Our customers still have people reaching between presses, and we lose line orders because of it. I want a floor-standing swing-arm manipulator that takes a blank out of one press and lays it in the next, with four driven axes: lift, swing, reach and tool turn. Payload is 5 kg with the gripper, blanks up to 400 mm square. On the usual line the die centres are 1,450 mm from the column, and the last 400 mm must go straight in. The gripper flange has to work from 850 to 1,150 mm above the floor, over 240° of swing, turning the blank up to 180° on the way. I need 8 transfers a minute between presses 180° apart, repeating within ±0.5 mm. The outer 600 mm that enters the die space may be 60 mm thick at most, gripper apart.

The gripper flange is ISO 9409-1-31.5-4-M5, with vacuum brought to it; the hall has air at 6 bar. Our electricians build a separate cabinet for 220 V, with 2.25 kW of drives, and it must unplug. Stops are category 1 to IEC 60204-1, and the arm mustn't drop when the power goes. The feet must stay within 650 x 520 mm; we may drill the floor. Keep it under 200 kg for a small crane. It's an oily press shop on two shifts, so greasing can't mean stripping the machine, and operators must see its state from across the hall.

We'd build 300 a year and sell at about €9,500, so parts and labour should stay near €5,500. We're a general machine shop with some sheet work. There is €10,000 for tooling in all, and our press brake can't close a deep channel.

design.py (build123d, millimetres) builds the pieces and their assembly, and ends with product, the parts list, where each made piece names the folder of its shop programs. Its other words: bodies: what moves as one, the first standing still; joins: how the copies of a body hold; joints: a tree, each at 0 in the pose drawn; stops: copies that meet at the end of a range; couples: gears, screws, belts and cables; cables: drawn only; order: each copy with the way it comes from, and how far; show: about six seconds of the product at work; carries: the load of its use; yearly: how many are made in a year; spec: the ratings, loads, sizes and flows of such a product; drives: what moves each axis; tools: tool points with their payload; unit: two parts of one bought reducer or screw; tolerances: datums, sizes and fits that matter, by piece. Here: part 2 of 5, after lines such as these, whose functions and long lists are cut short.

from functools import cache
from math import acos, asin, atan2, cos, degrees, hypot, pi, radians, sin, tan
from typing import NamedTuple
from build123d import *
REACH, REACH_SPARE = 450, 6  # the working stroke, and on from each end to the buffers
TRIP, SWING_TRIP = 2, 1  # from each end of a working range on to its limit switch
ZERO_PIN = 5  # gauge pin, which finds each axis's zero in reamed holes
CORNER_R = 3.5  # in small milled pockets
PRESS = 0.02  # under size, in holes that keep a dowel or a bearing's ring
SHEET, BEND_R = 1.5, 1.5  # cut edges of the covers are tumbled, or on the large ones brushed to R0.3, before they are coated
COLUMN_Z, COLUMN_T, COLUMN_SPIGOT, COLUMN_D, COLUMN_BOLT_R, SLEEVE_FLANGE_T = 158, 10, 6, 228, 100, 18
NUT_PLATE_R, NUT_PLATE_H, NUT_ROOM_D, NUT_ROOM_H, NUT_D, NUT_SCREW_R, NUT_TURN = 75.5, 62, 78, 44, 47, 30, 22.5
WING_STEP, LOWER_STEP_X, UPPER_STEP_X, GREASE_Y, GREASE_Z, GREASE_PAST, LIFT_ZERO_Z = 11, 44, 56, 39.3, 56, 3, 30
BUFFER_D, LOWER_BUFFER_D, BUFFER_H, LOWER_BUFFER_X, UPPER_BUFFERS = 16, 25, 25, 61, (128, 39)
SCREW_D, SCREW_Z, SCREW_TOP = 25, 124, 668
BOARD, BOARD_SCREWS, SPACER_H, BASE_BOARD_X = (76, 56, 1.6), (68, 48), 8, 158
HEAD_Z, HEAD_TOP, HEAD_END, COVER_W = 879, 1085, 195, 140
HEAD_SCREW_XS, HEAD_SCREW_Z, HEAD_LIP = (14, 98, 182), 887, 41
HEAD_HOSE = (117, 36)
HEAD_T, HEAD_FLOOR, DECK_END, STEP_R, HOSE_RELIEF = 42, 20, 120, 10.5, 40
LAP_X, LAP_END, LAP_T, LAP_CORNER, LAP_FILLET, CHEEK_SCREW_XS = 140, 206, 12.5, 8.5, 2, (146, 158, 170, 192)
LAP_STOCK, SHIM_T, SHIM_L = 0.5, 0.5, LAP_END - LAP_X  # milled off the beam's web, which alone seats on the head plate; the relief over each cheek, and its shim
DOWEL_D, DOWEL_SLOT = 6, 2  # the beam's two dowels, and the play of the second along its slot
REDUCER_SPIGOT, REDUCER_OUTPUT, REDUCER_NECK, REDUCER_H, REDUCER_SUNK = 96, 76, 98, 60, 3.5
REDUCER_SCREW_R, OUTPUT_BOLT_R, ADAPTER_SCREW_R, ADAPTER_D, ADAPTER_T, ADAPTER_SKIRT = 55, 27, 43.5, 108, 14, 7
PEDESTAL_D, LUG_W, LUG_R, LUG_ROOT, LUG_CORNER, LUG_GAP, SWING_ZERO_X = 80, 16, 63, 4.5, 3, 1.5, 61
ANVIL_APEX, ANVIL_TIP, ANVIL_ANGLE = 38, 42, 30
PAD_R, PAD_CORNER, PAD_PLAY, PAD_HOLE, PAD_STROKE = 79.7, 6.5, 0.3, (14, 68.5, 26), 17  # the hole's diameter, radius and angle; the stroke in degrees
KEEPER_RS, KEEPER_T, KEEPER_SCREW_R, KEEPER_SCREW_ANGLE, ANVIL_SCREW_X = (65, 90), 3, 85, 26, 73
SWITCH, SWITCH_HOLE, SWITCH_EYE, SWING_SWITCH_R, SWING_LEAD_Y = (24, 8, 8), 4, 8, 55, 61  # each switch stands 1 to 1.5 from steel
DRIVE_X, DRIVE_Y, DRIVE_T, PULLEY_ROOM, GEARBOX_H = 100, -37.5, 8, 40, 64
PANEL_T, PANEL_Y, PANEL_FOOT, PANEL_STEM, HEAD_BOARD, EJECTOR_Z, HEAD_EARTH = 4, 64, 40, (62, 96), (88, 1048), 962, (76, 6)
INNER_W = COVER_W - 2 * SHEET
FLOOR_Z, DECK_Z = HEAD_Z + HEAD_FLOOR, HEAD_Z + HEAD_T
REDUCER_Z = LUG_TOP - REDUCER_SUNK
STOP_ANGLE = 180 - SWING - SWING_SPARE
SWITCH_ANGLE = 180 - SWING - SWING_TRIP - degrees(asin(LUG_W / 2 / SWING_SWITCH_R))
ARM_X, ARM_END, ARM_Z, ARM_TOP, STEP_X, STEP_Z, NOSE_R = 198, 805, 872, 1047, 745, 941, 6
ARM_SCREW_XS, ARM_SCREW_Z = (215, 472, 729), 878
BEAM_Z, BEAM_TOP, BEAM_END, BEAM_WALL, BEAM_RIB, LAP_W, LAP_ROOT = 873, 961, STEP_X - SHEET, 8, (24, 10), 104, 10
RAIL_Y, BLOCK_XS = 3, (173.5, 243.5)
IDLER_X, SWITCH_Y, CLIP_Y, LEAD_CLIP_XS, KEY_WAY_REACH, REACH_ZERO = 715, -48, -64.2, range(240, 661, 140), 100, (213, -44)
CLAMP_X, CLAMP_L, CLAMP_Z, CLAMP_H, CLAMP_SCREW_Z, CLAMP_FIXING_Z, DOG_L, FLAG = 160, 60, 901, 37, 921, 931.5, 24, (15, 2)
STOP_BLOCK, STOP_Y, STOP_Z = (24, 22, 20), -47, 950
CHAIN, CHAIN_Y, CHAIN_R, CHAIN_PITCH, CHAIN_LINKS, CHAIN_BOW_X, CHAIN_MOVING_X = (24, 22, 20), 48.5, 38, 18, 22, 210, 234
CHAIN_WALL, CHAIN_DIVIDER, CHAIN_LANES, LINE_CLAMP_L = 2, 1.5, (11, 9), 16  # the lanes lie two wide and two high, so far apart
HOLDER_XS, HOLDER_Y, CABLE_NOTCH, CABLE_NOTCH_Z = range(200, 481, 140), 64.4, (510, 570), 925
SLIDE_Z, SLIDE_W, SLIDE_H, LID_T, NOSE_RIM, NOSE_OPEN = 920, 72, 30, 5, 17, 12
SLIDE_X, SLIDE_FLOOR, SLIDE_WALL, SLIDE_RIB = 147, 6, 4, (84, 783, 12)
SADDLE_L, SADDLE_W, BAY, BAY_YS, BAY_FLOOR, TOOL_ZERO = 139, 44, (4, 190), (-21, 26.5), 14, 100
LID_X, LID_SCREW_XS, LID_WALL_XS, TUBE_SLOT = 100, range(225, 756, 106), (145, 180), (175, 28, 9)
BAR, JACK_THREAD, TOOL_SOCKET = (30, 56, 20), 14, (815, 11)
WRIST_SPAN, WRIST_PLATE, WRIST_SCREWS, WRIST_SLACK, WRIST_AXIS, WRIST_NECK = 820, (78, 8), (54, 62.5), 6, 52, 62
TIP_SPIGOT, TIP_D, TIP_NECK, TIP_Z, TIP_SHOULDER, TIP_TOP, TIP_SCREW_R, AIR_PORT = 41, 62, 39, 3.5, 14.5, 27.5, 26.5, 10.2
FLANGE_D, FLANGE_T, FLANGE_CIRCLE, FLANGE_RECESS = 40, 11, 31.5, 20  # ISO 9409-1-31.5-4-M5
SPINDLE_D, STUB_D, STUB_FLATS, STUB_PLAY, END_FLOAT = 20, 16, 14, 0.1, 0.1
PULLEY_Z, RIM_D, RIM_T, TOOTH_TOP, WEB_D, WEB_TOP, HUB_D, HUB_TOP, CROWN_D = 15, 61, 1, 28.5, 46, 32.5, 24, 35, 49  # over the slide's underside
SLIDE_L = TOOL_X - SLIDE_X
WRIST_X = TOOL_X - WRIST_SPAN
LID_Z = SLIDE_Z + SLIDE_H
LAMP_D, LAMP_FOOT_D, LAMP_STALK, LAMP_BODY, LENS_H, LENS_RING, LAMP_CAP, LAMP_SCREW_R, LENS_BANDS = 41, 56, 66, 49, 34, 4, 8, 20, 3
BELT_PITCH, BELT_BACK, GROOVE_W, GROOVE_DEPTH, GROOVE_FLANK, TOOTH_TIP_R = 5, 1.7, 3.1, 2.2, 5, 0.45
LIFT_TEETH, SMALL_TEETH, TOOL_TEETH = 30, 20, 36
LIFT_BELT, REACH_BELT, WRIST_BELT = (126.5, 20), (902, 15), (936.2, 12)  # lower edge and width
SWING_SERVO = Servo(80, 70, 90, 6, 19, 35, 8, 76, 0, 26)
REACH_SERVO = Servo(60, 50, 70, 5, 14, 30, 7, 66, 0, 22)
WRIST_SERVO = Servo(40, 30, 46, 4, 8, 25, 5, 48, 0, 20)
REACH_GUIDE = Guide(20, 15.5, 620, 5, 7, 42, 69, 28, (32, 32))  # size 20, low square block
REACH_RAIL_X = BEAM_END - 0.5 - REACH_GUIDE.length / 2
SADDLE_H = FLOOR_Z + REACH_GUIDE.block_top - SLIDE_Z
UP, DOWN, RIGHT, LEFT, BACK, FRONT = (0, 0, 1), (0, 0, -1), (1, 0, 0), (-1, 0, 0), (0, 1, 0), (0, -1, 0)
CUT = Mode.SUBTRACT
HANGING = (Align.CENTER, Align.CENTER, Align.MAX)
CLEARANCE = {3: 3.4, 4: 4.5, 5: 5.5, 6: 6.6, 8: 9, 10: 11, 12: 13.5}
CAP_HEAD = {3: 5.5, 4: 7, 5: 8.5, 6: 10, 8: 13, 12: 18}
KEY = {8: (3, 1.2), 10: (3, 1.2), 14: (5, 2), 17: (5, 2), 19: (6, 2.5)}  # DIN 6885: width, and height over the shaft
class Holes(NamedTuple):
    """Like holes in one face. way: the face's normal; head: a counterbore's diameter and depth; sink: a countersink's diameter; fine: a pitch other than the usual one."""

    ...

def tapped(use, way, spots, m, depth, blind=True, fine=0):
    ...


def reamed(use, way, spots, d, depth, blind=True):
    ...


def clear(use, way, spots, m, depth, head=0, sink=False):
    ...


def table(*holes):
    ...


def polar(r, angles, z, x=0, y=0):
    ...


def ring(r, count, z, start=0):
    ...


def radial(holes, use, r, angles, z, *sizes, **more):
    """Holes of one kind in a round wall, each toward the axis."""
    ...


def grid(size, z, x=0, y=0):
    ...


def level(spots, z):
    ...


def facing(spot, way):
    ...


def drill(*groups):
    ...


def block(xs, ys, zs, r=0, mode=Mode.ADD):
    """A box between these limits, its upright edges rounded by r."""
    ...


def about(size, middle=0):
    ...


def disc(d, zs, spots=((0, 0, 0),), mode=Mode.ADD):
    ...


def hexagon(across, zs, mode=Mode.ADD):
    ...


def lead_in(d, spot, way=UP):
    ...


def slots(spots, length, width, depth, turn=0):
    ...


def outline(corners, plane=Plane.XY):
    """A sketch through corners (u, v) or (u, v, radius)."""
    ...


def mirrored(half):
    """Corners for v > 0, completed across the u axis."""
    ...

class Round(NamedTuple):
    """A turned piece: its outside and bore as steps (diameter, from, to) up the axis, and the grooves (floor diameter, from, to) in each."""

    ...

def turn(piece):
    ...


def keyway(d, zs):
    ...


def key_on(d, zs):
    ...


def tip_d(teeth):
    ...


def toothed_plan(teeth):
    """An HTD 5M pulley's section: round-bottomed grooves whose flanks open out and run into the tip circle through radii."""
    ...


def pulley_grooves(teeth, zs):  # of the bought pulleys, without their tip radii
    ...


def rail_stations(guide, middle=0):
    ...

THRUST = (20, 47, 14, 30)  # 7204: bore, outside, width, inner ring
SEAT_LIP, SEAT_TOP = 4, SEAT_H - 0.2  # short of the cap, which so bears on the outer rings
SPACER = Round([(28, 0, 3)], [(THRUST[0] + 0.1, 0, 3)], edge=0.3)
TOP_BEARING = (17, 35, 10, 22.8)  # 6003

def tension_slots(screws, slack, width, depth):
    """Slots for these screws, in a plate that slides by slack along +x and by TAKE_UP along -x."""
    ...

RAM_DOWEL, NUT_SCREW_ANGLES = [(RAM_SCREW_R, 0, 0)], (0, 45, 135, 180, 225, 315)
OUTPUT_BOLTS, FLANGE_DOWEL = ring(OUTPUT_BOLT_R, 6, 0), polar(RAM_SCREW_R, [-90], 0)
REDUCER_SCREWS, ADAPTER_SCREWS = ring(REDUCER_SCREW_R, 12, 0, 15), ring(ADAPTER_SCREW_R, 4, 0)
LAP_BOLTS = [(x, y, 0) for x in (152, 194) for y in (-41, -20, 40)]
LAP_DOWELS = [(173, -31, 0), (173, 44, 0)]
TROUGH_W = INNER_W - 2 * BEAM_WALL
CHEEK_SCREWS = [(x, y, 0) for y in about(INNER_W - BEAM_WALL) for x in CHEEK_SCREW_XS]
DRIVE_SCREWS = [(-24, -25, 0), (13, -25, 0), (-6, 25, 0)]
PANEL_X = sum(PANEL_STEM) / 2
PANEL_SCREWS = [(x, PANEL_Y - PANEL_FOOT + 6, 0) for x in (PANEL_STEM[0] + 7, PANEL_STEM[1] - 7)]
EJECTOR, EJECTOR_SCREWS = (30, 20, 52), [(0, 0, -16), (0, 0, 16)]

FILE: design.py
EJECTOR_PORTS = {"supply": (7, -10, 33), "exhaust": (7, -10, -33), "vacuum": (22, -10, 6.5), "switch": (-11, -15, 26), "valve": (-7, -11, 26), "blow-off": (-3, -7, 26)}
EXHAUST = (PANEL_X + EJECTOR_PORTS["exhaust"][0], PANEL_Y - PANEL_T + EJECTOR_PORTS["exhaust"][1])
KEEPER_SCREWS = [*polar(KEEPER_SCREW_R, about(2 * KEEPER_SCREW_ANGLE), 0), (ANVIL_SCREW_X, 0, 0)]
BORE_FLOOR = HEAD_FLOOR - 1  # of the reducer's bore, over the anvil's tip
SWING_EYE_X, SWING_EYE_Y, _ = polar(SWING_SWITCH_R, [SWITCH_ANGLE], 0)[0]
SWING_SWITCH_Y, SWING_SWITCH_Z, RECESS_D = SWING_EYE_Y + SWITCH_EYE, HEAD_FLOOR + SWITCH[2], 2 * LUG_R + 2
SWITCH_POCKETS = [(about(SWITCH[1] + 0.4, SWING_EYE_X), sorted((side * (SWING_EYE_Y - 6.5), side * (SWING_LEAD_Y + 4.5)))) for side in (1, -1)]
HEAD_HOLES = table(
    tapped("reducer", UP, level(REDUCER_SCREWS, HEAD_T), 6, 10),
    tapped("beam", UP, level(LAP_BOLTS, LAP_T), 8, LAP_T, blind=False),
    reamed("beam dowels", UP, level(LAP_DOWELS, LAP_T), DOWEL_D - PRESS, LAP_T, blind=False),
    tapped("conduit", UP, [(*HEAD_HOSE, HEAD_FLOOR)], 36, HEAD_FLOOR, blind=False),
    tapped("earth", UP, [(*HEAD_EARTH, HEAD_T)], 5, 10),
    tapped("equipment bracket", UP, level(PANEL_SCREWS, HEAD_T), 4, 9),
    Holes("switch leads", UP, [(SWING_EYE_X, y, HEAD_T) for y in about(2 * SWING_LEAD_Y)], 8, HEAD_T - SWING_SWITCH_Z),
    Holes("exhaust", UP, [(*EXHAUST, HEAD_T)], 6.6, HEAD_T),
    clear("reach bracket", DOWN, [(DRIVE_X + x, DRIVE_Y + y, 0) for x, y, _ in DRIVE_SCREWS], 5, HEAD_T, head=9.5),
    Holes("beam's walls", DOWN, CHEEK_SCREWS, CLEARANCE[4], HEAD_T, head=(10, 7)),  # the counterbores open to the side, under the covers
    tapped("buffer keeper", DOWN, KEEPER_SCREWS, 4, 9),
    reamed("zero pin", DOWN, [(SWING_ZERO_X, 0, 0)], ZERO_PIN, 8),
    tapped("switches", DOWN, [(SWING_EYE_X, y, SWING_SWITCH_Z) for y in about(2 * (SWING_SWITCH_Y + SWITCH_HOLE))], 3, 7),
    *[tapped(f"cover, {side} side, {kind}", way, [(x, way[1] * INNER_W / 2, HEAD_SCREW_Z - HEAD_Z) for x in xs], 4, 7, blind=kind == "blind")
      for side, way in (("near", FRONT), ("far", BACK)) for kind, xs in (("into the recess", HEAD_SCREW_XS[:1]), ("blind", HEAD_SCREW_XS[1:]))],
)


def head_plan(width, end):
    """Half round about the column, and straight on to end."""
    with BuildSketch() as plan:
        Circle(width / 2)
        Rectangle(end, width, align=(Align.MIN, Align.CENTER))
    return plan.sketch


def wedge(apex, angle):
    """What lies ahead of apex, within this angle of the arm's line."""
    return outline([(apex, 0), *mirrored([(apex + INNER_W, INNER_W * tan(radians(angle)))])])


def lug_flanks(angle, play=0):
    """The wedge between the places of the lug's leading flanks, when it stands this far from the arm's line on either side."""
    return wedge((LUG_W / 2 - play) / sin(radians(angle)), angle)


def anvil(play=0):
    return wedge(ANVIL_APEX - play / sin(radians(ANVIL_ANGLE)), ANVIL_ANGLE)


def lug_recess():
    with BuildSketch() as plan:
        Circle(RECESS_D / 2)
        add(anvil(), mode=CUT)
        Circle(ANVIL_TIP)
        fillet([v for v in plan.vertices() if hypot(v.X, v.Y) > LUG_R], 10.5)
    return plan.sketch


def pad_room(side, play, inner):
    """What lies between the anvil and the lug's arriving flank on this side, from the inner radius out, with this much play for the pad."""
    with BuildSketch() as plan:
        Circle(PAD_R + play)
        add(lug_flanks(STOP_ANGLE, play), mode=Mode.INTERSECT)
        add(anvil(PAD_PLAY - play), mode=CUT)
        Circle(inner, mode=CUT)
        with Locations((0, -side * PAD_R)):
            Rectangle(3 * PAD_R, 2 * PAD_R, mode=CUT)
        fillet([v for v in plan.vertices() if hypot(v.X, v.Y) > LUG_R], PAD_CORNER)
    return plan.sketch


def pad_pockets():
    return [pad_room(side, PAD_PLAY, ANVIL_TIP) for side in (1, -1)]


def trough(start, corner):
    """Between the cheeks, from start to beyond the plate's end."""
    with BuildSketch() as plan:
        with Locations((start, 0)):
            RectangleRounded(LAP_END + corner + 2 - start, TROUGH_W, corner, align=(Align.MIN, Align.CENTER))
    return plan.sketch


def pulley_room():
    """Open to the front, where the belt leaves."""
    with BuildSketch() as plan:
        with Locations(((DRIVE_X + DECK_END) / 2, DRIVE_Y)):
            SlotCenterToCenter(DECK_END - DRIVE_X, PULLEY_ROOM)
    return plan.sketch


# A deck for the drives, over a recess for the lug with a steel anvil across its track. Ahead of the deck it is a trough:
# the beam's web is bolted on its floor, and the beam's walls are screwed to its two cheeks through shims.
def make_head_plate():
    with BuildPart() as lap:
        extrude(Pos(0, 0, LAP_T) * trough(LAP_X - LAP_FILLET, LAP_CORNER), HEAD_T, dir=UP)
        fillet(lap.edges().group_by(Axis.Z)[0], LAP_FILLET)
    with BuildPart() as plate:
        extrude(head_plan(INNER_W, LAP_END), HEAD_T)
        for room in (trough(DECK_END, STEP_R), pulley_room()):
            extrude(Pos(0, 0, HEAD_FLOOR) * room, HEAD_T, dir=UP, mode=CUT)
        add(lap.part, mode=CUT)
        disc(HOSE_RELIEF, (HEAD_FLOOR, HEAD_T), [(*HEAD_HOSE, 0)], CUT)
        for room in (lug_recess(), *pad_pockets()):
            extrude(room, HEAD_FLOOR, dir=UP, mode=CUT)
        for xs, ys in SWITCH_POCKETS:
            block(xs, ys, (0, SWING_SWITCH_Z), CORNER_R, CUT)
        disc(REDUCER_SPIGOT, (BORE_FLOOR, HEAD_T), mode=CUT)
        lead_in(REDUCER_SPIGOT, (0, 0, HEAD_T))
        drill(*HEAD_HOLES.values())
    return plate.part


PAD_RELIEF = Holes("relief", UP, polar(PAD_HOLE[1], [PAD_HOLE[2]], HEAD_FLOOR), PAD_HOLE[0], HEAD_FLOOR)


# At each end of the swing the lug squeezes one of these against the anvil, which backs its whole face and is the hard stop; the pad swells into its hole.
# Cast urethane rubber of 60 Shore D: unbraked, the loaded arm's 150 J are taken within 16 degrees, with 32 kN at most. It is renewed after such a crash.
def make_swing_buffer():
    with BuildPart() as pad:
        with BuildSketch() as plan:
            add(pad_room(1, 0, PEDESTAL_D / 2 + LUG_ROOT))
            fillet([v for v in plan.vertices() if hypot(v.X, v.Y) < LUG_R], 1.5)
        extrude(amount=HEAD_FLOOR)
        drill(PAD_RELIEF)
    return pad.part


KEEPER_HOLES = clear("screws", DOWN, KEEPER_SCREWS, 4, KEEPER_T)


def make_buffer_keeper():  # under both pads, but for the lug's stroke
    with BuildPart() as keeper:
        with BuildSketch() as plan:
            Circle(KEEPER_RS[1])
            add(lug_flanks(STOP_ANGLE), mode=Mode.INTERSECT)
            Circle(KEEPER_RS[0], mode=CUT)
            with BuildSketch() as tongue:
                Circle(KEEPER_RS[0] + 1)
                add(lug_flanks(STOP_ANGLE - PAD_STROKE), mode=Mode.INTERSECT)
                Circle(PEDESTAL_D / 2 + LUG_ROOT, mode=CUT)
            fillet([v for v in plan.vertices() if abs(v.Y) > 1], 1.5)
        extrude(plan.sketch, KEEPER_T)
        drill(KEEPER_HOLES, clear("zero pin", DOWN, HEAD_HOLES["zero pin"].spots, 6, KEEPER_T))
    return keeper.part


ADAPTER = Round([(ADAPTER_D, -ADAPTER_SKIRT, ADAPTER_T)], [(REDUCER_NECK, -ADAPTER_SKIRT, 0), (SWING_SERVO.pilot, 0, ADAPTER_T)], edge=1)
ADAPTER_HOLES = table(
    clear("reducer", UP, level(ADAPTER_SCREWS, ADAPTER_T), 5, ADAPTER_T, head=6.5),
    tapped("motor", UP, ring(SWING_SERVO.circle / 2, 4, ADAPTER_T, 45), 6, 10),
)


def make_swing_adapter():
    with BuildPart() as adapter:
        turn(ADAPTER)
        drill(*ADAPTER_HOLES.values())
    return adapter.part


GEARBOX_PILOT, GEARBOX_SCREWS, DRIVE_CORNER = 40, ring(26, 4, 0, -22.5), (22.5, 17.5)
DRIVE_HOLES = table(
    tapped("head plate", DOWN, DRIVE_SCREWS, 5, DRIVE_T, blind=False),
    clear("gearbox", DOWN, GEARBOX_SCREWS, 5, DRIVE_T, head=5.2),  # sunk, as the belt runs under them
)


def drive_plan():
    """Square, with one corner cut out for the rear guide block."""
    half, (x, y) = REACH_SERVO.frame / 2, DRIVE_CORNER
    return outline([(-half, -half, 2), (half, -half, 2), (half, y, 1), (x, y, 1), (x, half, 1), (-half, half, 2)])


def make_reach_bracket():
    with BuildPart() as bracket:
        extrude(drive_plan(), DRIVE_T)
        disc(GEARBOX_PILOT, (0, DRIVE_T), mode=CUT)
        lead_in(GEARBOX_PILOT, (0, 0, DRIVE_T))
        drill(*DRIVE_HOLES.values())
    return bracket.part


def angle_section(foot, height, t, r):
    """Corners of a bent angle: its outer corner at the origin, one leg along +u, the other along +v."""
    return [(0, 0, r + t), (foot, 0), (foot, t), (t, t, r), (t, height), (0, height)]


PANEL_HEAD = (about(BOARD[0] + 4, HEAD_BOARD[0] - PANEL_X), about(BOARD[1] + 4, HEAD_BOARD[1] - DECK_Z))
PANEL_HOLES = table(
    clear("head plate", UP, [(x - PANEL_X, y - PANEL_Y, PANEL_T) for x, y, _ in PANEL_SCREWS], 4, PANEL_T),
    Holes("exhaust", UP, [(EXHAUST[0] - PANEL_X, EXHAUST[1] - PANEL_Y, PANEL_T)], 6.6, PANEL_T),
    tapped("board", FRONT, [(x, -PANEL_T, z) for x, z, _ in grid(BOARD_SCREWS, 0, HEAD_BOARD[0] - PANEL_X, HEAD_BOARD[1] - DECK_Z)], 3, PANEL_T, blind=False),
    tapped("ejector", FRONT, [(x, -PANEL_T, EJECTOR_Z - DECK_Z + z) for x, _, z in EJECTOR_SCREWS], 3, PANEL_T, blind=False),
)


def make_equipment_bracket():
    xs, zs = PANEL_HEAD
    with BuildPart() as bracket:
        extrude(outline([(-u, v, *r) for u, v, *r in angle_section(PANEL_FOOT, zs[0], PANEL_T, PANEL_T)], Plane.YZ), (PANEL_STEM[1] - PANEL_STEM[0]) / 2, both=True)
        extrude(outline([(xs[0], zs[0], 3), (xs[1], zs[0], 3), (xs[1], zs[1], 3), (xs[0], zs[1], 3)], Plane.XZ), PANEL_T)
        drill(*PANEL_HOLES.values())
    return bracket.part


BOARD_HOLES = Holes("screws", UP, grid(BOARD_SCREWS, BOARD[2]), 3.2, BOARD[2])
BOARD_PORTS = {"trunk": (-2.5, -21), **{f"sensor {k}": (x, 9) for k, x in enumerate((-32, -21, -10, 10, 21, 32), 1)}, "lamp": (-15, 22), "valve": (9, 22), "blow-off": (21, 22)}


def make_junction_board():
    with BuildPart() as board:
        block(about(BOARD[0]), about(BOARD[1]), (0, BOARD[2]))
        drill(BOARD_HOLES)
    return board.part


SHELL_H = HEAD_TOP - SHEET - HEAD_Z
SHELL_HOLES = table(*[clear(use, way, [(x, way[1] * COVER_W / 2, HEAD_SCREW_Z - HEAD_Z) for x in HEAD_SCREW_XS], 4, SHEET + 0.5) for use, way in (("near side", FRONT), ("far side", BACK))])


def make_head_shell():
    with BuildPart() as shell:
        extrude(head_plan(COVER_W, HEAD_END), SHELL_H)
        extrude(head_plan(INNER_W, HEAD_END + 1), SHELL_H, mode=CUT)
        drill(*SHELL_HOLES.values())
    return shell.part


LAMP_SCREWS = ring(LAMP_SCREW_R, 3, 0, 90)
HEAD_TOP_HOLES = table(clear("lamp", UP, level(LAMP_SCREWS, SHEET), 3, SHEET), Holes("lamp lead", UP, [(0, 0, SHEET)], 14, SHEET))
LIP_W = INNER_W - 0.4


def make_head_top():
    bend = SHEET + BEND_R
    with BuildPart() as top:
        extrude(head_plan(COVER_W, HEAD_END - bend - 1), SHEET)
        lip = [(HEAD_END - u, SHEET - v, *r) for u, v, *r in angle_section(bend + 2, HEAD_LIP, SHEET, BEND_R)]
        extrude(outline(lip, Plane.XZ), LIP_W / 2, both=True)
        drill(*HEAD_TOP_HOLES.values())
    return top.part


# ================================================================ arm
BEAM_L, BEAM_H, ROOT_L = BEAM_END - LAP_X, BEAM_TOP - BEAM_Z, LAP_END + 1 - LAP_X
LAP_SEAT, WALL_SEAT = HEAD_Z + LAP_T - BEAM_Z, DECK_Z + SHIM_T - BEAM_Z
WEB = (LAP_SEAT - LAP_STOCK, FLOOR_Z - BEAM_Z)
BELT_Y = DRIVE_Y - tip_d(SMALL_TEETH) / 2  # toothed side of the run that is clamped
DOG_X = CLAMP_X + CLAMP_L - DOG_L
STOP_XS = (DOG_X - REACH_SPARE - BUFFER_H, DOG_X + DOG_L + REACH + REACH_SPARE + BUFFER_H)  # the faces that carry the buffers
STOPS_AT = [Pos(x, BEAM_WALL - INNER_W / 2, STOP_Z) * Rot(0, turn, 0) for x, turn in zip(STOP_XS, (180, 0))]
STOP_SCREWS = [(6, 0, -4), (18, 0, 4)]
FLAG_XS = (STOP_XS[0] + TRIP, STOP_XS[1] - REACH - TRIP)  # the switches' eyes lie over those faces
IDLER_SLOT = (8, CLEARANCE[8])
CHAIN_FIXED_X = 2 * CHAIN_BOW_X - CHAIN_MOVING_X + round(CHAIN_LINKS * CHAIN_PITCH - pi * CHAIN_R)
CHAIN_SCREWS = [(18, y, 0) for y in (-4, 4)]
LINE_CLAMP_X = CHAIN[0] + 1 + LINE_CLAMP_L / 2  # from each end of the links
LINE_CLAMP_SCREWS = [(x, 0, 0) for x in (-4, 4)]
CLAMP_SCREW_XS = (10, 30, 50)
NOSE_SCREWS = [(side * (INNER_W - BEAM_WALL) / 2, z) for side in (-1, 1) for z in (14, 50)]


def on_beam(spots, z, x=0, y=0):
    return [(x + u - LAP_X, y + v, z) for u, v, _ in spots]


BEAM_HOLES = table(
    clear("head plate", UP, on_beam(LAP_BOLTS, WEB[1]), 8, WEB[1] - LAP_SEAT, sink=True),
    reamed("dowel", UP, on_beam(LAP_DOWELS[:1], WEB[1]), DOWEL_D, WEB[1] - LAP_SEAT, blind=False),
    tapped("rail", UP, [(x - LAP_X, RAIL_Y, WEB[1]) for x in rail_stations(REACH_GUIDE, REACH_RAIL_X)], 5, WEB[1] - WEB[0] + BEAM_RIB[1], blind=False),
    clear("stop blocks", FRONT, [tuple((Pos(-LAP_X, -BEAM_WALL, -BEAM_Z) * at * Pos(p)).position) for at in STOPS_AT for p in STOP_SCREWS], 5, BEAM_WALL, sink=True),
    tapped("cheeks", DOWN, on_beam(CHEEK_SCREWS, WALL_SEAT), 4, 12),
    reamed("zero pin", UP, on_beam([(*REACH_ZERO, 0)], WEB[1]), ZERO_PIN, WEB[1] - WEB[0], blind=False),
    tapped("drag chain", UP, on_beam(CHAIN_SCREWS, WEB[1], CHAIN_FIXED_X, CHAIN_Y) + on_beam(LINE_CLAMP_SCREWS, WEB[1], CHAIN_FIXED_X + LINE_CLAMP_X, CHAIN_Y), 3, WEB[1] - WEB[0], blind=False),
    tapped("clips", UP, [(x - LAP_X, CLIP_Y, BEAM_H) for x in LEAD_CLIP_XS], 3, 7),
    tapped("cable holders", UP, [(x - LAP_X, HOLDER_Y, BEAM_H) for x in HOLDER_XS], 3, 7),
    tapped("cover, near side", FRONT, [(x - LAP_X, -INNER_W / 2, ARM_SCREW_Z - BEAM_Z) for x in ARM_SCREW_XS], 4, BEAM_WALL, blind=False),
    tapped("cover, far side", BACK, [(x - LAP_X, INNER_W / 2, ARM_SCREW_Z - BEAM_Z) for x in ARM_SCREW_XS], 4, BEAM_WALL, blind=False),
    Holes("key ways to the belt clamp", FRONT, [(CLAMP_X + KEY_WAY_REACH + x - LAP_X, -INNER_W / 2, CLAMP_SCREW_Z - BEAM_Z) for x in CLAMP_SCREW_XS], 10, BEAM_WALL),  # with the slide so far out
    tapped("nose plate", RIGHT, [(BEAM_L, y, z) for y, z in NOSE_SCREWS], 4, 10),
)
DOWEL_SLOT_AT = on_beam(LAP_DOWELS[1:], WEB[1])


def beam_section(seat_stock=0):
    """Corners (y, z) of the extrusion: an H with a rib under the rail and a shoulder beside it."""
    outer, inner, (low, high) = INNER_W / 2, INNER_W / 2 - BEAM_WALL, WEB
    rib, rail = about(BEAM_RIB[0], RAIL_Y), about(REACH_GUIDE.width, RAIL_Y)
    under = [(-outer, 0), (-inner, 0), (-inner, low), (rib[0], low), (rib[0], low - BEAM_RIB[1]), (rib[1], low - BEAM_RIB[1]), (rib[1], low), (inner, low), (inner, 0), (outer, 0)]
    seat = [(rail[1] + 5, high), (rail[1] + 5, high + 3), (rail[1] - seat_stock, high + 3), (rail[1] - seat_stock, high + seat_stock)]
    pad = [(rail[0], high + seat_stock), (rail[0], high)] if seat_stock else []
    return under + [(outer, BEAM_H), (inner, BEAM_H), (inner, high), *seat, *pad, (-inner, high), (-inner, BEAM_H), (-outer, BEAM_H)]


@cache
def make_arm_beam():
    with BuildPart() as beam:
        extrude(outline(beam_section(), Plane.YZ), BEAM_L)
        block((0, ROOT_L), about(COVER_W), (0, LAP_SEAT), mode=CUT)
        for side in (1, -1):  # room for the head plate's cheeks
            block((-LAP_ROOT, ROOT_L), sorted((side * LAP_W / 2, side * COVER_W)), (0, WALL_SEAT), LAP_ROOT, CUT)
        block([x - LAP_X for x in CABLE_NOTCH], (INNER_W / 2 - BEAM_WALL, INNER_W / 2), (CABLE_NOTCH_Z - BEAM_Z, BEAM_H), mode=CUT)  # here the cables turn down into the chain
        slots([(IDLER_X - LAP_X, DRIVE_Y, WEB[1])], *IDLER_SLOT, WEB[1] - WEB[0])  # tensions the belt
        slots(DOWEL_SLOT_AT, DOWEL_SLOT, DOWEL_D, WEB[1] - LAP_SEAT, 90)  # points at the first dowel, so that the second only sets the beam's heading
        drill(*BEAM_HOLES.values())
    return beam.part


SHIM_HOLES = clear("screws", UP, [(x - LAP_X, 0, SHIM_T) for x in CHEEK_SCREW_XS], 4, SHIM_T)


# With the beam bolted on the lap, the gap over each cheek is gauged, and a shim is peeled to fit it, so that the cheek's screws bend nothing.
def make_cheek_shim():  # laminated stock with leaves of 0.025, drawn as peeled
    with BuildPart() as shim:
        block((0, SHIM_L), about(BEAM_WALL), (0, SHIM_T), 1)
        drill(SHIM_HOLES)
    return shim.part


STOP_HOLES = table(
    tapped("beam", FRONT, STOP_SCREWS, 5, 9),
    tapped("buffer", LEFT, [(0, STOP_Y + TROUGH_W / 2, 0)], 4, 8),
    *[tapped(f"switch, {end} block", way, [(SWITCH_EYE + SWITCH_HOLE, SWITCH_Y + TROUGH_W / 2, way[2] * STOP_BLOCK[2] / 2)], 3, 6) for end, way in (("front", UP), ("rear", DOWN))],
)


def make_stop_block():  # carries a buffer, and on top a limit switch, whose axis is 20 from the steel covers; the rear one is turned over
    with BuildPart() as stop:
        block((0, STOP_BLOCK[0]), (0, STOP_BLOCK[1]), about(STOP_BLOCK[2]))
        drill(*STOP_HOLES.values())
    return stop.part


ARM_L, ARM_H = ARM_END - ARM_X, ARM_TOP - ARM_Z
SLIDE_GAP = SLIDE_W + 5
ARM_COVER_HOLES = table(*[clear(use, way, [(x - ARM_X, way[1] * COVER_W / 2, ARM_SCREW_Z - ARM_Z) for x in ARM_SCREW_XS], 4, SHEET) for use, way in (("near side", FRONT), ("far side", BACK))])
CROWN_L = ARM_L - NOSE_R - 2  # length of the two long bends


SEAM_Z = ARM_H - 30  # the far side is welded on here, as the brake can't close so deep a channel


def arm_side(part):
    """Corners (x, z) of a side of the arm cover, below its bend: the "whole", or what lies "over" or "under" the seam."""
    step_x, step_z, top = STEP_X - ARM_X, STEP_Z - ARM_Z, ARM_H - SHEET - BEND_R
    low, seam = [(0, 0), (step_x, 0, 3), (step_x, step_z), (ARM_L, step_z)], [(0, SEAM_Z), (ARM_L, SEAM_Z)]
    high = [(ARM_L, top - 1, 3), (CROWN_L, top - 1), (CROWN_L, top), (0, top)]
    return {"whole": low + high, "over": seam + high, "under": low + seam[::-1]}[part]

def make_arm_cover():
    bend, half = SHEET + BEND_R, COVER_W / 2
    with BuildPart() as cover:
        crown = [(-half, ARM_H - bend - 1), (-half, ARM_H, bend), (half, ARM_H, bend), (half, ARM_H - bend - 1), (half - SHEET, ARM_H - bend - 1),
                 (half - SHEET, ARM_H - SHEET, BEND_R), (SHEET - half, ARM_H - SHEET, BEND_R), (SHEET - half, ARM_H - bend - 1)]
        extrude(outline(crown, Plane.YZ), CROWN_L)
        for part, y in (("whole", half - SHEET), ("over", -half)):
            extrude(outline(arm_side(part), Plane.XZ.offset(y)), SHEET)
        front = [(ARM_L - u, ARM_H - v, *r) for u, v, *r in angle_section(NOSE_R + 3, NOSE_R + 1, SHEET, NOSE_R - SHEET)]
        extrude(outline(front, Plane.XZ), half - bend - 0.5, both=True)
        block((ARM_L - SHEET, ARM_L), about(LIP_W), (STEP_Z - ARM_Z, ARM_H - NOSE_R - 1))
        block((ARM_L - SHEET, ARM_L), about(SLIDE_GAP), (0, LID_Z + LID_T + 2.5 - ARM_Z), mode=CUT)
        drill(ARM_COVER_HOLES["near side"])
    return cover.part


def make_arm_cover_side():
    with BuildPart() as side:
        extrude(outline(arm_side("under"), Plane.XZ.offset(-COVER_W / 2)), SHEET)
        drill(ARM_COVER_HOLES["far side"])
    return side.part


NOSE_H, NOSE_L, NOSE_SILL = STEP_Z + SHEET - BEAM_Z, ARM_END - SHEET - 0.5 - BEAM_END, SLIDE_Z - 2.5 - BEAM_Z
NOSE_HOLES = clear("screws", RIGHT, [(SHEET, y, z) for y, z in NOSE_SCREWS], 4, SHEET)


def make_nose_plate():  # closes the step of the arm cover round the slide
    with BuildPart() as plate:
        extrude(outline([(u, NOSE_H - v, *r) for u, v, *r in angle_section(NOSE_L, NOSE_H, SHEET, BEND_R)], Plane.XZ), LIP_W / 2, both=True)
        block((0, NOSE_L), about(SLIDE_GAP), (NOSE_SILL, NOSE_H), mode=CUT)
        drill(NOSE_HOLES)
    return plate.part


# ================================================================ slide
CLAMP_T = -SLIDE_W / 2 - BELT_Y
BAY_R, LANE_CORNER, CHANNEL_W = 4.5, 6.5, SLIDE_W - 2 * SLIDE_WALL
TIP_SCREWS = ring(TIP_SCREW_R, 4, 0, 45)
BAR_SCREWS = [(LID_X + BAR[0] / 2, y, 0) for y in about(WRIST_SCREWS[1])]
LID_SCREWS = [(x, y, 0) for x in LID_WALL_XS for y in about(WRIST_SCREWS[1])] + [(x, 0, 0) for x in LID_SCREW_XS]
SLIDE_HOLES = table(
    clear("blocks", UP, [p for x in BLOCK_XS for p in grid(REACH_GUIDE.pattern, BAY_FLOOR, x - SLIDE_X, RAIL_Y)], 5, BAY_FLOOR - SADDLE_H, sink=True),
    tapped("wrist motor plate", UP, grid(WRIST_SCREWS, SLIDE_H, WRIST_X - SLIDE_X), 4, 9),
    tapped("lid", UP, level(LID_SCREWS, SLIDE_H), 4, 9),
    tapped("chain bracket", UP, level(BAR_SCREWS, SLIDE_H), 4, 11),
    clear("tip housing", DOWN, [(SLIDE_L + x, y, 0) for x, y, _ in TIP_SCREWS], 4, SLIDE_FLOOR, sink=True),
    tapped("belt clamp", FRONT, [(CLAMP_X + x - SLIDE_X, -SLIDE_W / 2, CLAMP_FIXING_Z - SLIDE_Z) for x in CLAMP_SCREW_XS], 4, 8.5),
    reamed("zero pin", DOWN, [(SLIDE_L - TOOL_ZERO, 0, 0)], ZERO_PIN, 8),  # under the rib
    tapped("tool socket", BACK, [(TOOL_SOCKET[0], SLIDE_W / 2, TOOL_SOCKET[1])], 8, SLIDE_WALL, blind=False, fine=0.5),
)
# The belt's way on both sides of the rib, first through the thick-walled bay and then through the channel: xs, ys, floor
BELT_LANES = [(xs, sorted((side * SLIDE_RIB[2] / 2, wall)), floor) for side, bay_wall in zip((-1, 1), BAY_YS)
              for xs, wall, floor in (((SLIDE_RIB[0] - 15, BAY[1] + 15), bay_wall, BAY_FLOOR), ((BAY[1], SLIDE_RIB[1] + 15), side * CHANNEL_W / 2, SLIDE_FLOOR))]
SADDLE = ((-LANE_CORNER - 2, SADDLE_L), about(SADDLE_W, RAIL_Y))


def nosed(start, width):
    """A strip from start to the tool axis, half round about it."""
    with BuildSketch() as plan:
        with Locations((SLIDE_L, 0)):
            Circle(width / 2)
            Rectangle(SLIDE_L - start, width, align=(Align.MAX, Align.CENTER))
    return plan.sketch


def nose_room():
    with BuildSketch() as plan:
        add(nosed(SLIDE_RIB[1], CHANNEL_W))
        fillet(plan.vertices().group_by(Axis.X)[0], LANE_CORNER)
    return plan.sketch


@cache
def make_slide():  # rib and screwed lid close it into a box from over the front guide block to the nose
    with BuildPart() as slide:
        extrude(nosed(0, SLIDE_W), SLIDE_H)
        block(*SADDLE, (0, SADDLE_H), LANE_CORNER, CUT)  # seat of the guide blocks, between skirts that keep the full depth
        block((BAY[0], SLIDE_RIB[0]), BAY_YS, (BAY_FLOOR, SLIDE_H), BAY_R, CUT)  # bay of the driving pulley
        for xs, ys, floor in BELT_LANES:
            block(xs, ys, (floor, SLIDE_H), LANE_CORNER, CUT)
        extrude(Pos(0, 0, SLIDE_FLOOR) * nose_room(), SLIDE_H, dir=UP, mode=CUT)
        block((SLIDE_L + NOSE_OPEN, SLIDE_L + SLIDE_W), about(SLIDE_W), (NOSE_RIM, SLIDE_H), mode=CUT)
        disc(TIP_SPIGOT, (0, SLIDE_FLOOR), [(SLIDE_L, 0, 0)], CUT)
        lead_in(TIP_SPIGOT, (SLIDE_L, 0, SLIDE_FLOOR))
        drill(*SLIDE_HOLES.values())
    return slide.part


TUBE_Y = 10.5
LID_HOLES = table(
    clear("slide", UP, level(LID_SCREWS[:-1], LID_T), 4, LID_T, sink=True),
    clear("front screw", UP, level(LID_SCREWS[-1:], LID_T), 4, LID_T),  # its head stands proud, and never enters the arm cover
    clear("chain bracket", UP, level(BAR_SCREWS, LID_T), 4, LID_T),
    Holes("pulley cap", UP, [(SLIDE_L, 0, LID_T)], CROWN_D + 1, LID_T),
)


def make_slide_lid():
    with BuildPart() as lid:
        extrude(nosed(LID_X, SLIDE_W), LID_T)
        slots([(TUBE_SLOT[0], TUBE_Y, LID_T)], *TUBE_SLOT[1:], LID_T)  # for the vacuum tube and the tool's lead; at full reach it is still inside the arm cover
        drill(*LID_HOLES.values())
    return lid.part


CLAMP_GROOVES, CLAMP_GROOVE_H = [2.5 + BELT_PITCH * k for k in range(CLAMP_L // BELT_PITCH)], 16.5
STOP_TOP = STOP_Z + STOP_BLOCK[2] / 2
DOG_TOP = STOP_TOP + SWITCH[2] + 1 - CLAMP_Z
FLAG_SCREWS = [(x, -CLAMP_T / 2, 0) for x in about(11, DOG_L / 2)]
CLAMP_HOLES = table(
    clear("slide", FRONT, [(x, -CLAMP_T, CLAMP_FIXING_Z - CLAMP_Z) for x in CLAMP_SCREW_XS], 4, CLAMP_T, head=4.5),
    tapped("clamp plate", FRONT, [(x, -CLAMP_T, CLAMP_SCREW_Z - CLAMP_Z) for x in CLAMP_SCREW_XS], 4, 11),
    tapped("flag", UP, [(x + DOG_X - CLAMP_X, y, DOG_TOP) for x, y, _ in FLAG_SCREWS], 4, 8),
    reamed("zero pin", DOWN, [(REACH_ZERO[0] - CLAMP_X, REACH_ZERO[1] + SLIDE_W / 2, 0)], ZERO_PIN, 8),
)


def clamp_plan():
    dog = CLAMP_L - DOG_L
    return outline([(0, 0), (CLAMP_L, 0), (CLAMP_L, DOG_TOP), (dog, DOG_TOP), (dog, CLAMP_H, CORNER_R), (0, CLAMP_H)], Plane.XZ)


def make_belt_clamp():  # grooved for six teeth of each end of the belt; its dog meets the two buffers
    with BuildPart() as clamp:
        extrude(clamp_plan(), CLAMP_T)
        with BuildSketch(Plane.XZ.offset(CLAMP_T)):
            with Locations(*[(x, 0) for x in CLAMP_GROOVES]):
                SlotOverall(2 * CLAMP_GROOVE_H, GROOVE_W, rotation=90)
        extrude(amount=-GROOVE_DEPTH, mode=CUT)
        drill(*CLAMP_HOLES.values())
    return clamp.part


def make_switch_flag():  # steel, which the switches sense; its slots set where they trip
    with BuildPart() as flag:
        block([x - DOG_X for x in FLAG_XS], (-3 - FLAG[0], -3), (0, FLAG[1]), 2)
        slots(level(FLAG_SCREWS, FLAG[1]), 3, CLEARANCE[4], FLAG[1])
    return flag.part


CLAMP_PLATE, HEEL_W = (27, 4), 3
CLAMP_PLATE_HOLES = table(clear("clamp", UP, [(x, CLAMP_SCREW_Z - CLAMP_Z, CLAMP_PLATE[1]) for x in CLAMP_SCREW_XS], 4, CLAMP_PLATE[1], sink=True))


def make_clamp_plate():  # rocks on its heel and squeezes the belt
    with BuildPart() as plate:
        block((0, CLAMP_L), (0, CLAMP_PLATE[0]), (0, CLAMP_PLATE[1]))
        block((0, CLAMP_L), (CLAMP_PLATE[0] - HEEL_W, CLAMP_PLATE[0]), (-BELT_BACK, 0))
        drill(*CLAMP_PLATE_HOLES.values())
    return plate.part


CHAIN_LOW = FLOOR_Z + CHAIN[2] / 2
CHAIN_HIGH = CHAIN_LOW + 2 * CHAIN_R
BAR_X, BAR_YS, JACK_L = SLIDE_X + LID_X, (-SLIDE_W / 2, BAR[1]), 60
BAR_HOLES = table(
    clear("slide", UP, [(x - LID_X, y, BAR[2]) for x, y, _ in BAR_SCREWS], 4, BAR[2]),
    tapped("chain", UP, [(CHAIN_MOVING_X + start + x - BAR_X, CHAIN_Y + y, BAR[2]) for start, spots in ((0, CHAIN_SCREWS), (LINE_CLAMP_X, LINE_CLAMP_SCREWS)) for x, y, _ in spots], 3, 7),
    clear("jack screw", RIGHT, [(BAR[0], 0, BAR[2] / 2)], 5, BAR[0] - JACK_THREAD),
    tapped("jack screw's thread", LEFT, [(0, 0, BAR[2] / 2)], 5, JACK_THREAD, blind=False),
)


def make_chain_bracket():  # a bar across the lid; it carries the chain's end and line clamp, and the screw that pushes the wrist drive back to tension its belt
    with BuildPart() as bracket:
        block((0, BAR[0]), BAR_YS, (0, BAR[2]))
        drill(*BAR_HOLES.values())
    return bracket.part


ANGLE_BOX, ANGLE_PILOT, ANGLE_SCREWS = 42, 35, ring(23, 4, 0, 45)
WRIST_PLATE_SCREWS = grid(WRIST_SCREWS, WRIST_PLATE[1])
WRIST_PLATE_HOLES = table(clear("gearbox", DOWN, ANGLE_SCREWS, 4, WRIST_PLATE[1], sink=True))


def make_wrist_motor_plate():  # the slots tension the belt
    with BuildPart() as plate:
        block(about(WRIST_PLATE[0]), about(SLIDE_W), (0, WRIST_PLATE[1]), 4)
        disc(ANGLE_PILOT, (0, WRIST_PLATE[1]), mode=CUT)
        lead_in(ANGLE_PILOT, (0, 0, WRIST_PLATE[1]))
        tension_slots(WRIST_PLATE_SCREWS, WRIST_SLACK, CLEARANCE[4], WRIST_PLATE[1])
        drill(*WRIST_PLATE_HOLES.values())
    return plate.part


TIP_BEARING = (SPINDLE_D, 32, 7, 23.8)  # 6804
TIP_BEARING_ZS, GLAND_Z = (TIP_Z, TIP_TOP - TIP_BEARING[2]), (TIP_Z + TIP_TOP) / 2
GLAND_LOW, GLAND_HIGH = TIP_Z + TIP_BEARING[2], TIP_BEARING_ZS[1]
TIP = Round(
    [(TIP_SPIGOT - 0.04, TIP_Z, SLIDE_FLOOR), (TIP_D, SLIDE_FLOOR, TIP_SHOULDER), (TIP_NECK, TIP_SHOULDER, TIP_TOP)],
    [(TIP_BEARING[1] - PRESS, TIP_Z, GLAND_LOW), (28, GLAND_LOW, GLAND_LOW + 0.5), (SPINDLE_D + 0.1, GLAND_LOW + 0.5, GLAND_HIGH - 0.5), (28, GLAND_HIGH - 0.5, GLAND_HIGH), (TIP_BEARING[1] - PRESS, GLAND_HIGH, TIP_TOP)], edge=0.3)
PORT_X, WAY_SLOPE = TIP_D / 2 - 1, 17
TIP_HOLES = table(
    tapped("slide", UP, level(TIP_SCREWS, TIP_SHOULDER), 4, TIP_SHOULDER - SLIDE_FLOOR, blind=False),
    tapped("vacuum fitting", LEFT, [(-PORT_X, 0, AIR_PORT)], 5, 5),
    Holes("vacuum way", (-cos(radians(WAY_SLOPE)), 0, -sin(radians(WAY_SLOPE))), [(-PORT_X, 0, GLAND_Z - (PORT_X - SPINDLE_D / 2) * tan(radians(WAY_SLOPE)))], 2, 22),
)


def make_tip_housing():
    with BuildPart() as housing:
        turn(TIP)
        block((-TIP_D, -PORT_X), about(TIP_D), (0, TIP_TOP), mode=CUT)
        drill(*TIP_HOLES.values())
    return housing.part


STUB_TOP, FLANGE_TOP = HUB_TOP - 0.5, TIP_Z - 1
FLANGE_FACE = FLANGE_TOP - FLANGE_T
GLAND_ZS = about(5.8, GLAND_Z)
# The end screw clamps the pulley on the spindle's shoulder, not through the bearings; the load hangs on the upper one.
# Set to 10 kN, it holds the peak of 12 N m by friction there; should that slip, the stub's hexagon bears it with 60 MPa at its corners.
SPINDLE = Round(
    [(FLANGE_D, FLANGE_FACE, FLANGE_TOP), (23, FLANGE_TOP, TIP_Z - END_FLOAT), (SPINDLE_D, TIP_Z - END_FLOAT, TIP_TOP), (STUB_D, TIP_TOP, STUB_TOP)],
    [(FLANGE_RECESS, FLANGE_FACE, FLANGE_FACE + 3), (0, FLANGE_FACE + 3, STUB_TOP)],
    [*[(17.6, *about(2, z)) for z in GLAND_ZS], (18, *about(2, GLAND_Z))], edge=0.3)
SPINDLE_HOLES = table(
    tapped("tool", DOWN, ring(FLANGE_CIRCLE / 2, 4, FLANGE_FACE, 45), 5, 8),  # blind, so that no screw can reach the housing
    reamed("tool dowel", DOWN, [(FLANGE_CIRCLE / 2, 0, FLANGE_FACE)], 5, 6),
    Holes("vacuum bore", DOWN, [(0, 0, FLANGE_FACE + 3)], 4, GLAND_Z + 1.5 - FLANGE_FACE - 3, blind=True),
    tapped("end screw", UP, [(0, 0, STUB_TOP)], 6, 10),
    Holes("vacuum way", RIGHT, [(SPINDLE_D / 2, 0, GLAND_Z)], 1.8, SPINDLE_D / 2),
)


def stub_plan():
    with BuildSketch() as plan:
        RegularPolygon((STUB_FLATS - STUB_PLAY) / 2, 6, major_radius=False)
    return plan.sketch


def make_spindle():  # two O-ring grooves with the vacuum groove between them
    with BuildPart() as spindle:
        turn(SPINDLE)
        with BuildSketch(Plane.XY.offset(TIP_TOP)):
            Circle(SPINDLE_D / 2)
            add(stub_plan(), mode=CUT)
        extrude(amount=STUB_TOP - TIP_TOP, mode=CUT)
        drill(*SPINDLE_HOLES.values())
    return spindle.part


TOOTH_Z, CUP_D, CUP_BOSS, CUP_RELIEF = PULLEY_Z + RIM_T, TIP_NECK + 1, 23, 1
TOOL_PULLEY = Round([(RIM_D, PULLEY_Z, TOOTH_Z), (tip_d(TOOL_TEETH), TOOTH_Z, TOOTH_TOP), (WEB_D, TOOTH_TOP, WEB_TOP), (HUB_D, WEB_TOP, HUB_TOP)], [(CUP_D, PULLEY_Z, TIP_TOP), (STUB_FLATS - 0.2, TIP_TOP, HUB_TOP)], edge=0.3)


def make_tool_pulley():  # a cup over the upper bearing, so that the belt pulls in its plane; the belt stands on its rim
    with BuildPart() as pulley:
        turn(TOOL_PULLEY)
        with BuildSketch(Plane.XY.offset(TIP_TOP)):  # clears the housing and the outer ring
            Circle(CUP_D / 2)
            Circle(CUP_BOSS / 2, mode=CUT)
        extrude(amount=CUP_RELIEF, mode=CUT)
        with BuildSketch(Plane.XY.offset(TOOTH_Z)):
            Circle(RIM_D / 2)
            add(toothed_plan(TOOL_TEETH), mode=CUT)
        extrude(amount=TOOTH_TOP - TOOTH_Z, mode=CUT)
        hexagon(STUB_FLATS, (TIP_TOP, HUB_TOP), CUT)
    return pulley.part


BRIM_Z, CROWN_TOP, KNOB_TOP = TOOTH_TOP + 0.1, SLIDE_H + LID_T, HUB_TOP + 4
PULLEY_CAP = Round([(RIM_D, BRIM_Z, BRIM_Z + RIM_T), (CROWN_D, BRIM_Z + RIM_T, CROWN_TOP), (HUB_D + 4, CROWN_TOP, KNOB_TOP)],
                   [(WEB_D + 0.1, BRIM_Z, WEB_TOP + 0.5), (HUB_D + 0.4, WEB_TOP + 0.5, HUB_TOP), (0, HUB_TOP, KNOB_TOP)], edge=0.3)


def make_pulley_cap():  # the pulley's upper flange, which goes on after the belt; of steel, as it is also the end screw's washer on the hub
    with BuildPart() as cap:
        turn(PULLEY_CAP)
        disc(CLEARANCE[6], (HUB_TOP, KNOB_TOP), mode=CUT)
    return cap.part


# ================================================================ bought: drives
def frame_section(servo):
    """A servo's square section, its corners relieved for the screws."""
    with BuildSketch() as plan:
        Rectangle(servo.frame, servo.frame)
        with PolarLocations(servo.circle / 2 + servo.screw * 1.5, 4, 45):
            SlotCenterToCenter(servo.screw * 3, CAP_HEAD[servo.screw] + 1.5, mode=CUT)
    return plan.sketch


def motor_holes(servo):
    return clear("screws", UP, ring(servo.circle / 2, 4, servo.flange, 45), servo.screw, servo.flange)


def socket_heights(servo):
    """Of the power socket and of the encoder's."""
    return servo.stator - 14, servo.stator + servo.brake + servo.encoder / 2


def motor_socket(servo, z):
    block((servo.frame / 2 - 2, servo.frame / 2 + 3), about(16), about(14, z))
    block((servo.frame / 2 - 1, servo.frame / 2 + 3), about(12), about(8, z), mode=CUT)


def make_motor(servo):
    with BuildPart() as motor:
        block(about(servo.frame), about(servo.frame), (0, servo.flange), servo.frame / 12)
        extrude(frame_section(servo), servo.stator)
        turn(Round([(servo.pilot - 0.03, -3, 1)]))
        disc(servo.shaft + 0.1, (-3, servo.stator), mode=CUT)
        disc(servo.frame / 2 + 1, (servo.flange + 5, servo.stator - 9), mode=CUT)
        motor_socket(servo, socket_heights(servo)[0])
        drill(motor_holes(servo))
    return motor.part


def make_rotor(servo):
    with BuildPart() as rotor:
        turn(Round([(servo.shaft, -servo.shaft_l, servo.stator + servo.brake + 8)]))
        disc(servo.frame / 2, (servo.flange + 5.05, servo.stator - 9.05))
        key_on(servo.shaft, (2 - servo.shaft_l, -9))
        if servo.brake:
            disc(servo.frame * 0.7, about(5, servo.stator + 10))
    return rotor.part


def make_brake(servo):
    with BuildPart() as brake:
        extrude(frame_section(servo), servo.brake)
        disc(servo.shaft + 0.1, (0, servo.brake), mode=CUT)
        disc(servo.frame * 0.7 + 2, about(5.4, 10), mode=CUT)
    return brake.part


def make_encoder(servo):
    with BuildPart() as encoder:
        extrude(frame_section(servo), servo.encoder)
        disc(servo.shaft + 1, (0, 9), mode=CUT)
        motor_socket(servo, servo.encoder / 2)
    return encoder.part


PLUG_OUT, PLUG_TAIL = 5, 15


def make_motor_plug():
    """Its nose points to -x, its lead leaves along +y."""
    with BuildPart() as plug:
        block((0, 2 * PLUG_OUT), about(18), about(14), 2)
        block((-4, 0), about(12.06), about(8.06))  # with its sealing lip
        with Locations(facing((PLUG_OUT, PLUG_TAIL, 0), BACK)):
            Cylinder(4.5, 7, align=HANGING)
    return plug.part


def plug_places(at, servo, side):
    return [at * Pos(servo.frame / 2 + 3, 0, z) * Rot(90 - 90 * side, 0, 0) for z in socket_heights(servo)]


def shaft_socket(servo, zs):
    disc(servo.shaft, zs, mode=CUT)
    keyway(servo.shaft, zs)


CASE_FLANGE = (DECK_Z - REDUCER_Z, DECK_Z + 12 - REDUCER_Z)
CASE_HOLES = table(clear("head plate", UP, level(REDUCER_SCREWS, CASE_FLANGE[1]), 6, 12), tapped("adapter", UP, level(ADAPTER_SCREWS, REDUCER_H), 5, 13))
OUTPUT_HOLES = clear("bolts", UP, level(OUTPUT_BOLTS, REDUCER_H - 2), 8, REDUCER_H - 2, head=9)
ORING_Z = REDUCER_H - 3.3


def make_reducer_case():
    with BuildPart() as case:
        outside = [(REDUCER_SPIGOT - 0.03, FLOOR_Z - REDUCER_Z, CASE_FLANGE[0]), (124, *CASE_FLANGE), (REDUCER_NECK - 0.05, CASE_FLANGE[1], REDUCER_H)]
        turn(Round(outside, [(REDUCER_OUTPUT + 0.1, FLOOR_Z - REDUCER_Z, 12), (84.1, 12, 42), (REDUCER_OUTPUT + 0.1, 42, REDUCER_H)], [(95, ORING_Z - 1.3, ORING_Z + 1.3)]))
        drill(*CASE_HOLES.values())
    return case.part


INPUT_D, CRANK_D, CRANK_ZS, SHAFT_SLIP = 30, 36, (16, 34), 0.04  # an input's bore is F7 on its motor's h6 shaft


def make_reducer_output():
    low, high = CRANK_ZS
    with BuildPart() as output:
        bore = [(0, 0, 8), (INPUT_D + 0.1, 8, low - 0.05), (CRANK_D + 0.1, low - 0.05, high + 0.05), (INPUT_D + 0.1, high + 0.05, REDUCER_H - 2)]
        turn(Round([(REDUCER_OUTPUT - 0.03, 0, 12.03), (84, 12.03, 41.97), (REDUCER_OUTPUT, 41.97, REDUCER_H - 2)], bore))
        drill(OUTPUT_HOLES)
    return output.part


def make_reducer_input():
    """Captive between its own bearings in the reducer; the motor's keyed shaft slides into it, greased."""
    top, (low, high) = REDUCER_H + ADAPTER_T - 4, CRANK_ZS
    floor = top - SWING_SERVO.shaft_l + 3
    with BuildPart() as shaft:
        turn(Round([(INPUT_D, 8.05, low), (CRANK_D, low, high), (INPUT_D, high, top)], [(0, 8.05, floor), (SWING_SERVO.shaft + SHAFT_SLIP, floor, top)]))
        keyway(SWING_SERVO.shaft, (floor, top))
    return shaft.part


def input_holes(servo, z):
    return tapped("motor", UP, ring(servo.circle / 2, 4, z, 45), servo.screw, 12)


GEARBOX_SHAFT, GEARBOX_HOLES = 14, table(tapped("bracket", DOWN, GEARBOX_SCREWS, 5, 11), input_holes(REACH_SERVO, GEARBOX_H))
GEARBOX_COLLAR_D, GEARBOX_COLLAR_ZS = 32, (36, 44)


def make_reach_gearbox():
    with BuildPart() as case:
        turn(Round([(GEARBOX_PILOT - 0.03, -3, 0), (REACH_SERVO.frame - 0.5, 0, GEARBOX_H - 10)]))
        block(about(REACH_SERVO.frame), about(REACH_SERVO.frame), (GEARBOX_H - 18, GEARBOX_H), 4)
        for d, zs in ((GEARBOX_SHAFT + 0.1, (-3, 14)), (44.1, (14, 28)), (26.1, (28, GEARBOX_H)), (REACH_SERVO.pilot, (GEARBOX_H - 4, GEARBOX_H))):
            disc(d, zs, mode=CUT)
        disc(GEARBOX_COLLAR_D + 0.1, (GEARBOX_COLLAR_ZS[0] - 0.05, GEARBOX_COLLAR_ZS[1] + 0.05), mode=CUT)
        drill(*GEARBOX_HOLES.values())
    return case.part


def make_reach_gearbox_output():
    with BuildPart() as shaft:
        turn(Round([(GEARBOX_SHAFT, -28.5, 14.05), (44, 14.05, 27.95)]))
        key_on(GEARBOX_SHAFT, (-27, -11))
    return shaft.part


def make_reach_gearbox_input():
    top, floor, (low, high) = GEARBOX_H - 5, GEARBOX_H - REACH_SERVO.shaft_l - 1, GEARBOX_COLLAR_ZS
    with BuildPart() as shaft:
        turn(Round([(26, 28.05, low), (GEARBOX_COLLAR_D, low, high), (26, high, top)], [(0, 28.05, floor), (REACH_SERVO.shaft + SHAFT_SLIP, floor, top)]))
        keyway(REACH_SERVO.shaft, (floor, top))
    return shaft.part


ANGLE_SHAFT, ANGLE_INPUT = 10, Pos(WRIST_NECK, 0, WRIST_AXIS) * Rot(0, 90, 0) * Rot(0, 0, 180)
ANGLE_HOLES = table(
    tapped("plate", DOWN, ANGLE_SCREWS, 4, 10),
    tapped("motor", RIGHT, [tuple((ANGLE_INPUT * Pos(p)).position) for p in input_holes(WRIST_SERVO, 0).spots], 4, 10),
)


def make_wrist_gearbox():
    side = about(ANGLE_BOX)
    with BuildPart() as case:
        block(side, side, (0, WRIST_AXIS + ANGLE_BOX / 2), 3)
        block((0, WRIST_NECK), side, about(ANGLE_BOX, WRIST_AXIS))
        turn(Round([(ANGLE_PILOT - 0.03, -4, 1)]))
        disc(ANGLE_SHAFT + 0.1, (-4, WRIST_AXIS + 10), mode=CUT)
        disc(30.1, (14, 28), mode=CUT)
        with Locations(ANGLE_INPUT):
            Cylinder(9.05, WRIST_NECK - 5.5, align=HANGING, mode=CUT)
            Cylinder(WRIST_SERVO.pilot / 2, 4, align=HANGING, mode=CUT)
        drill(*ANGLE_HOLES.values())
    return case.part


def make_wrist_gearbox_output():
    with BuildPart() as shaft:
        turn(Round([(ANGLE_SHAFT, -23, 14.05), (30, 14.05, 27.95), (ANGLE_SHAFT, 27.95, WRIST_AXIS + 9)]))
        key_on(ANGLE_SHAFT, (-22, -9))
    return shaft.part


def make_wrist_gearbox_input():
    with BuildPart() as shaft:
        turn(Round([(18, 5.55 - WRIST_NECK, -5)]))
        shaft_socket(WRIST_SERVO, (-WRIST_SERVO.shaft_l - 1, 0))
    return shaft.part


THRUST_Z = COLUMN_Z + SEAT_LIP
PULLEY_SEAT, LOCKNUT_H, SCREW_KEY, KEY_SUNK = 17, 9.6, (2, 20), 3
LOCKNUT_Z = THRUST_Z - SPACER.outside[0][2] - LOCKNUT_H


def make_ball_screw():
    """Rolled 25 x 20, bought with its ends machined; the ball track isn't drawn"""
    shoulder, top = THRUST_Z + 2 * THRUST[2] - SCREW_Z, SCREW_TOP - SCREW_Z
    clip = top + TOP_BEARING[2]
    with BuildPart() as screw:
        turn(Round([(PULLEY_SEAT, 0, 25), (THRUST[0], 25, shoulder), (SCREW_D, shoulder, top), (TOP_BEARING[0], top, clip + 4)], grooves=[(16.2, clip, clip + 1.1)]))
        with BuildSketch(Plane.YZ.offset(PULLEY_SEAT / 2 - KEY_SUNK)):
            with Locations((0, SCREW_KEY[0] + SCREW_KEY[1] / 2)):
                SlotOverall(SCREW_KEY[1], KEY[PULLEY_SEAT][0], rotation=90)
        extrude(amount=KEY_SUNK, mode=CUT)
    return screw.part


BALL_NUT_HOLES = clear("screws", DOWN, polar(NUT_SCREW_R, NUT_SCREW_ANGLES, -12), 6, 12)


def make_ball_nut():
    with BuildPart() as nut:
        turn(Round([(NUT_D - 0.03, -18, -12), (74, -12, 0), (NUT_D - 0.03, 0, 45)], [(SCREW_D + 0.1, -18, 45)]))
        block(about(80), about(56), (-18, 45), mode=Mode.INTERSECT)
        drill(BALL_NUT_HOLES, *radial(Holes, "grease", NUT_D / 2, [180 - NUT_TURN], GREASE_Z - NUT_ROOM_H, 3, (NUT_D - SCREW_D) / 2 + 0.5))
    return nut.part


def make_stock_pulley(teeth, width, bore, keyed=True):
    """A flanged pulley for a belt of this width; z = 0 is the belt's lower edge."""
    rim = 2.5 if width > 15 else 1.5
    with BuildPart() as pulley:
        flange = tip_d(teeth) + (4 if width < 15 else 5)
        turn(Round([(flange, -rim, -0.5), (tip_d(teeth), -0.5, width + 0.5), (flange, width + 0.5, width + rim)], [(bore, -rim, width + rim)], edge=0.3))
        pulley_grooves(teeth, (-0.5, width + 0.5))
        if keyed:
            keyway(bore, (-rim, width + rim))
            with Locations(facing((tip_d(teeth) / 2, 0, width / 2), RIGHT)):
                Cylinder(2, tip_d(teeth) / 2, align=HANGING, mode=CUT)
    return pulley.part


IDLER_BORE = 19


def make_idler_hub():
    with BuildPart() as hub:
        turn(Round([(IDLER_BORE + 3, 0, 1.4), (IDLER_BORE - 0.06, 1.4, 10), (IDLER_BORE + 2, 10, 11), (IDLER_BORE - 0.06, 11, 19.4)], [(8, 0, 19.4)], edge=0.3))
    return hub.part


def make_idler():
    with BuildPart() as wheel:
        add(make_stock_pulley(SMALL_TEETH, REACH_BELT[1], IDLER_BORE, keyed=False))
        disc(IDLER_BORE + 2.1, about(1.1, 10.5 + FLOOR_Z - REACH_BELT[0]), mode=CUT)
    return wheel.part
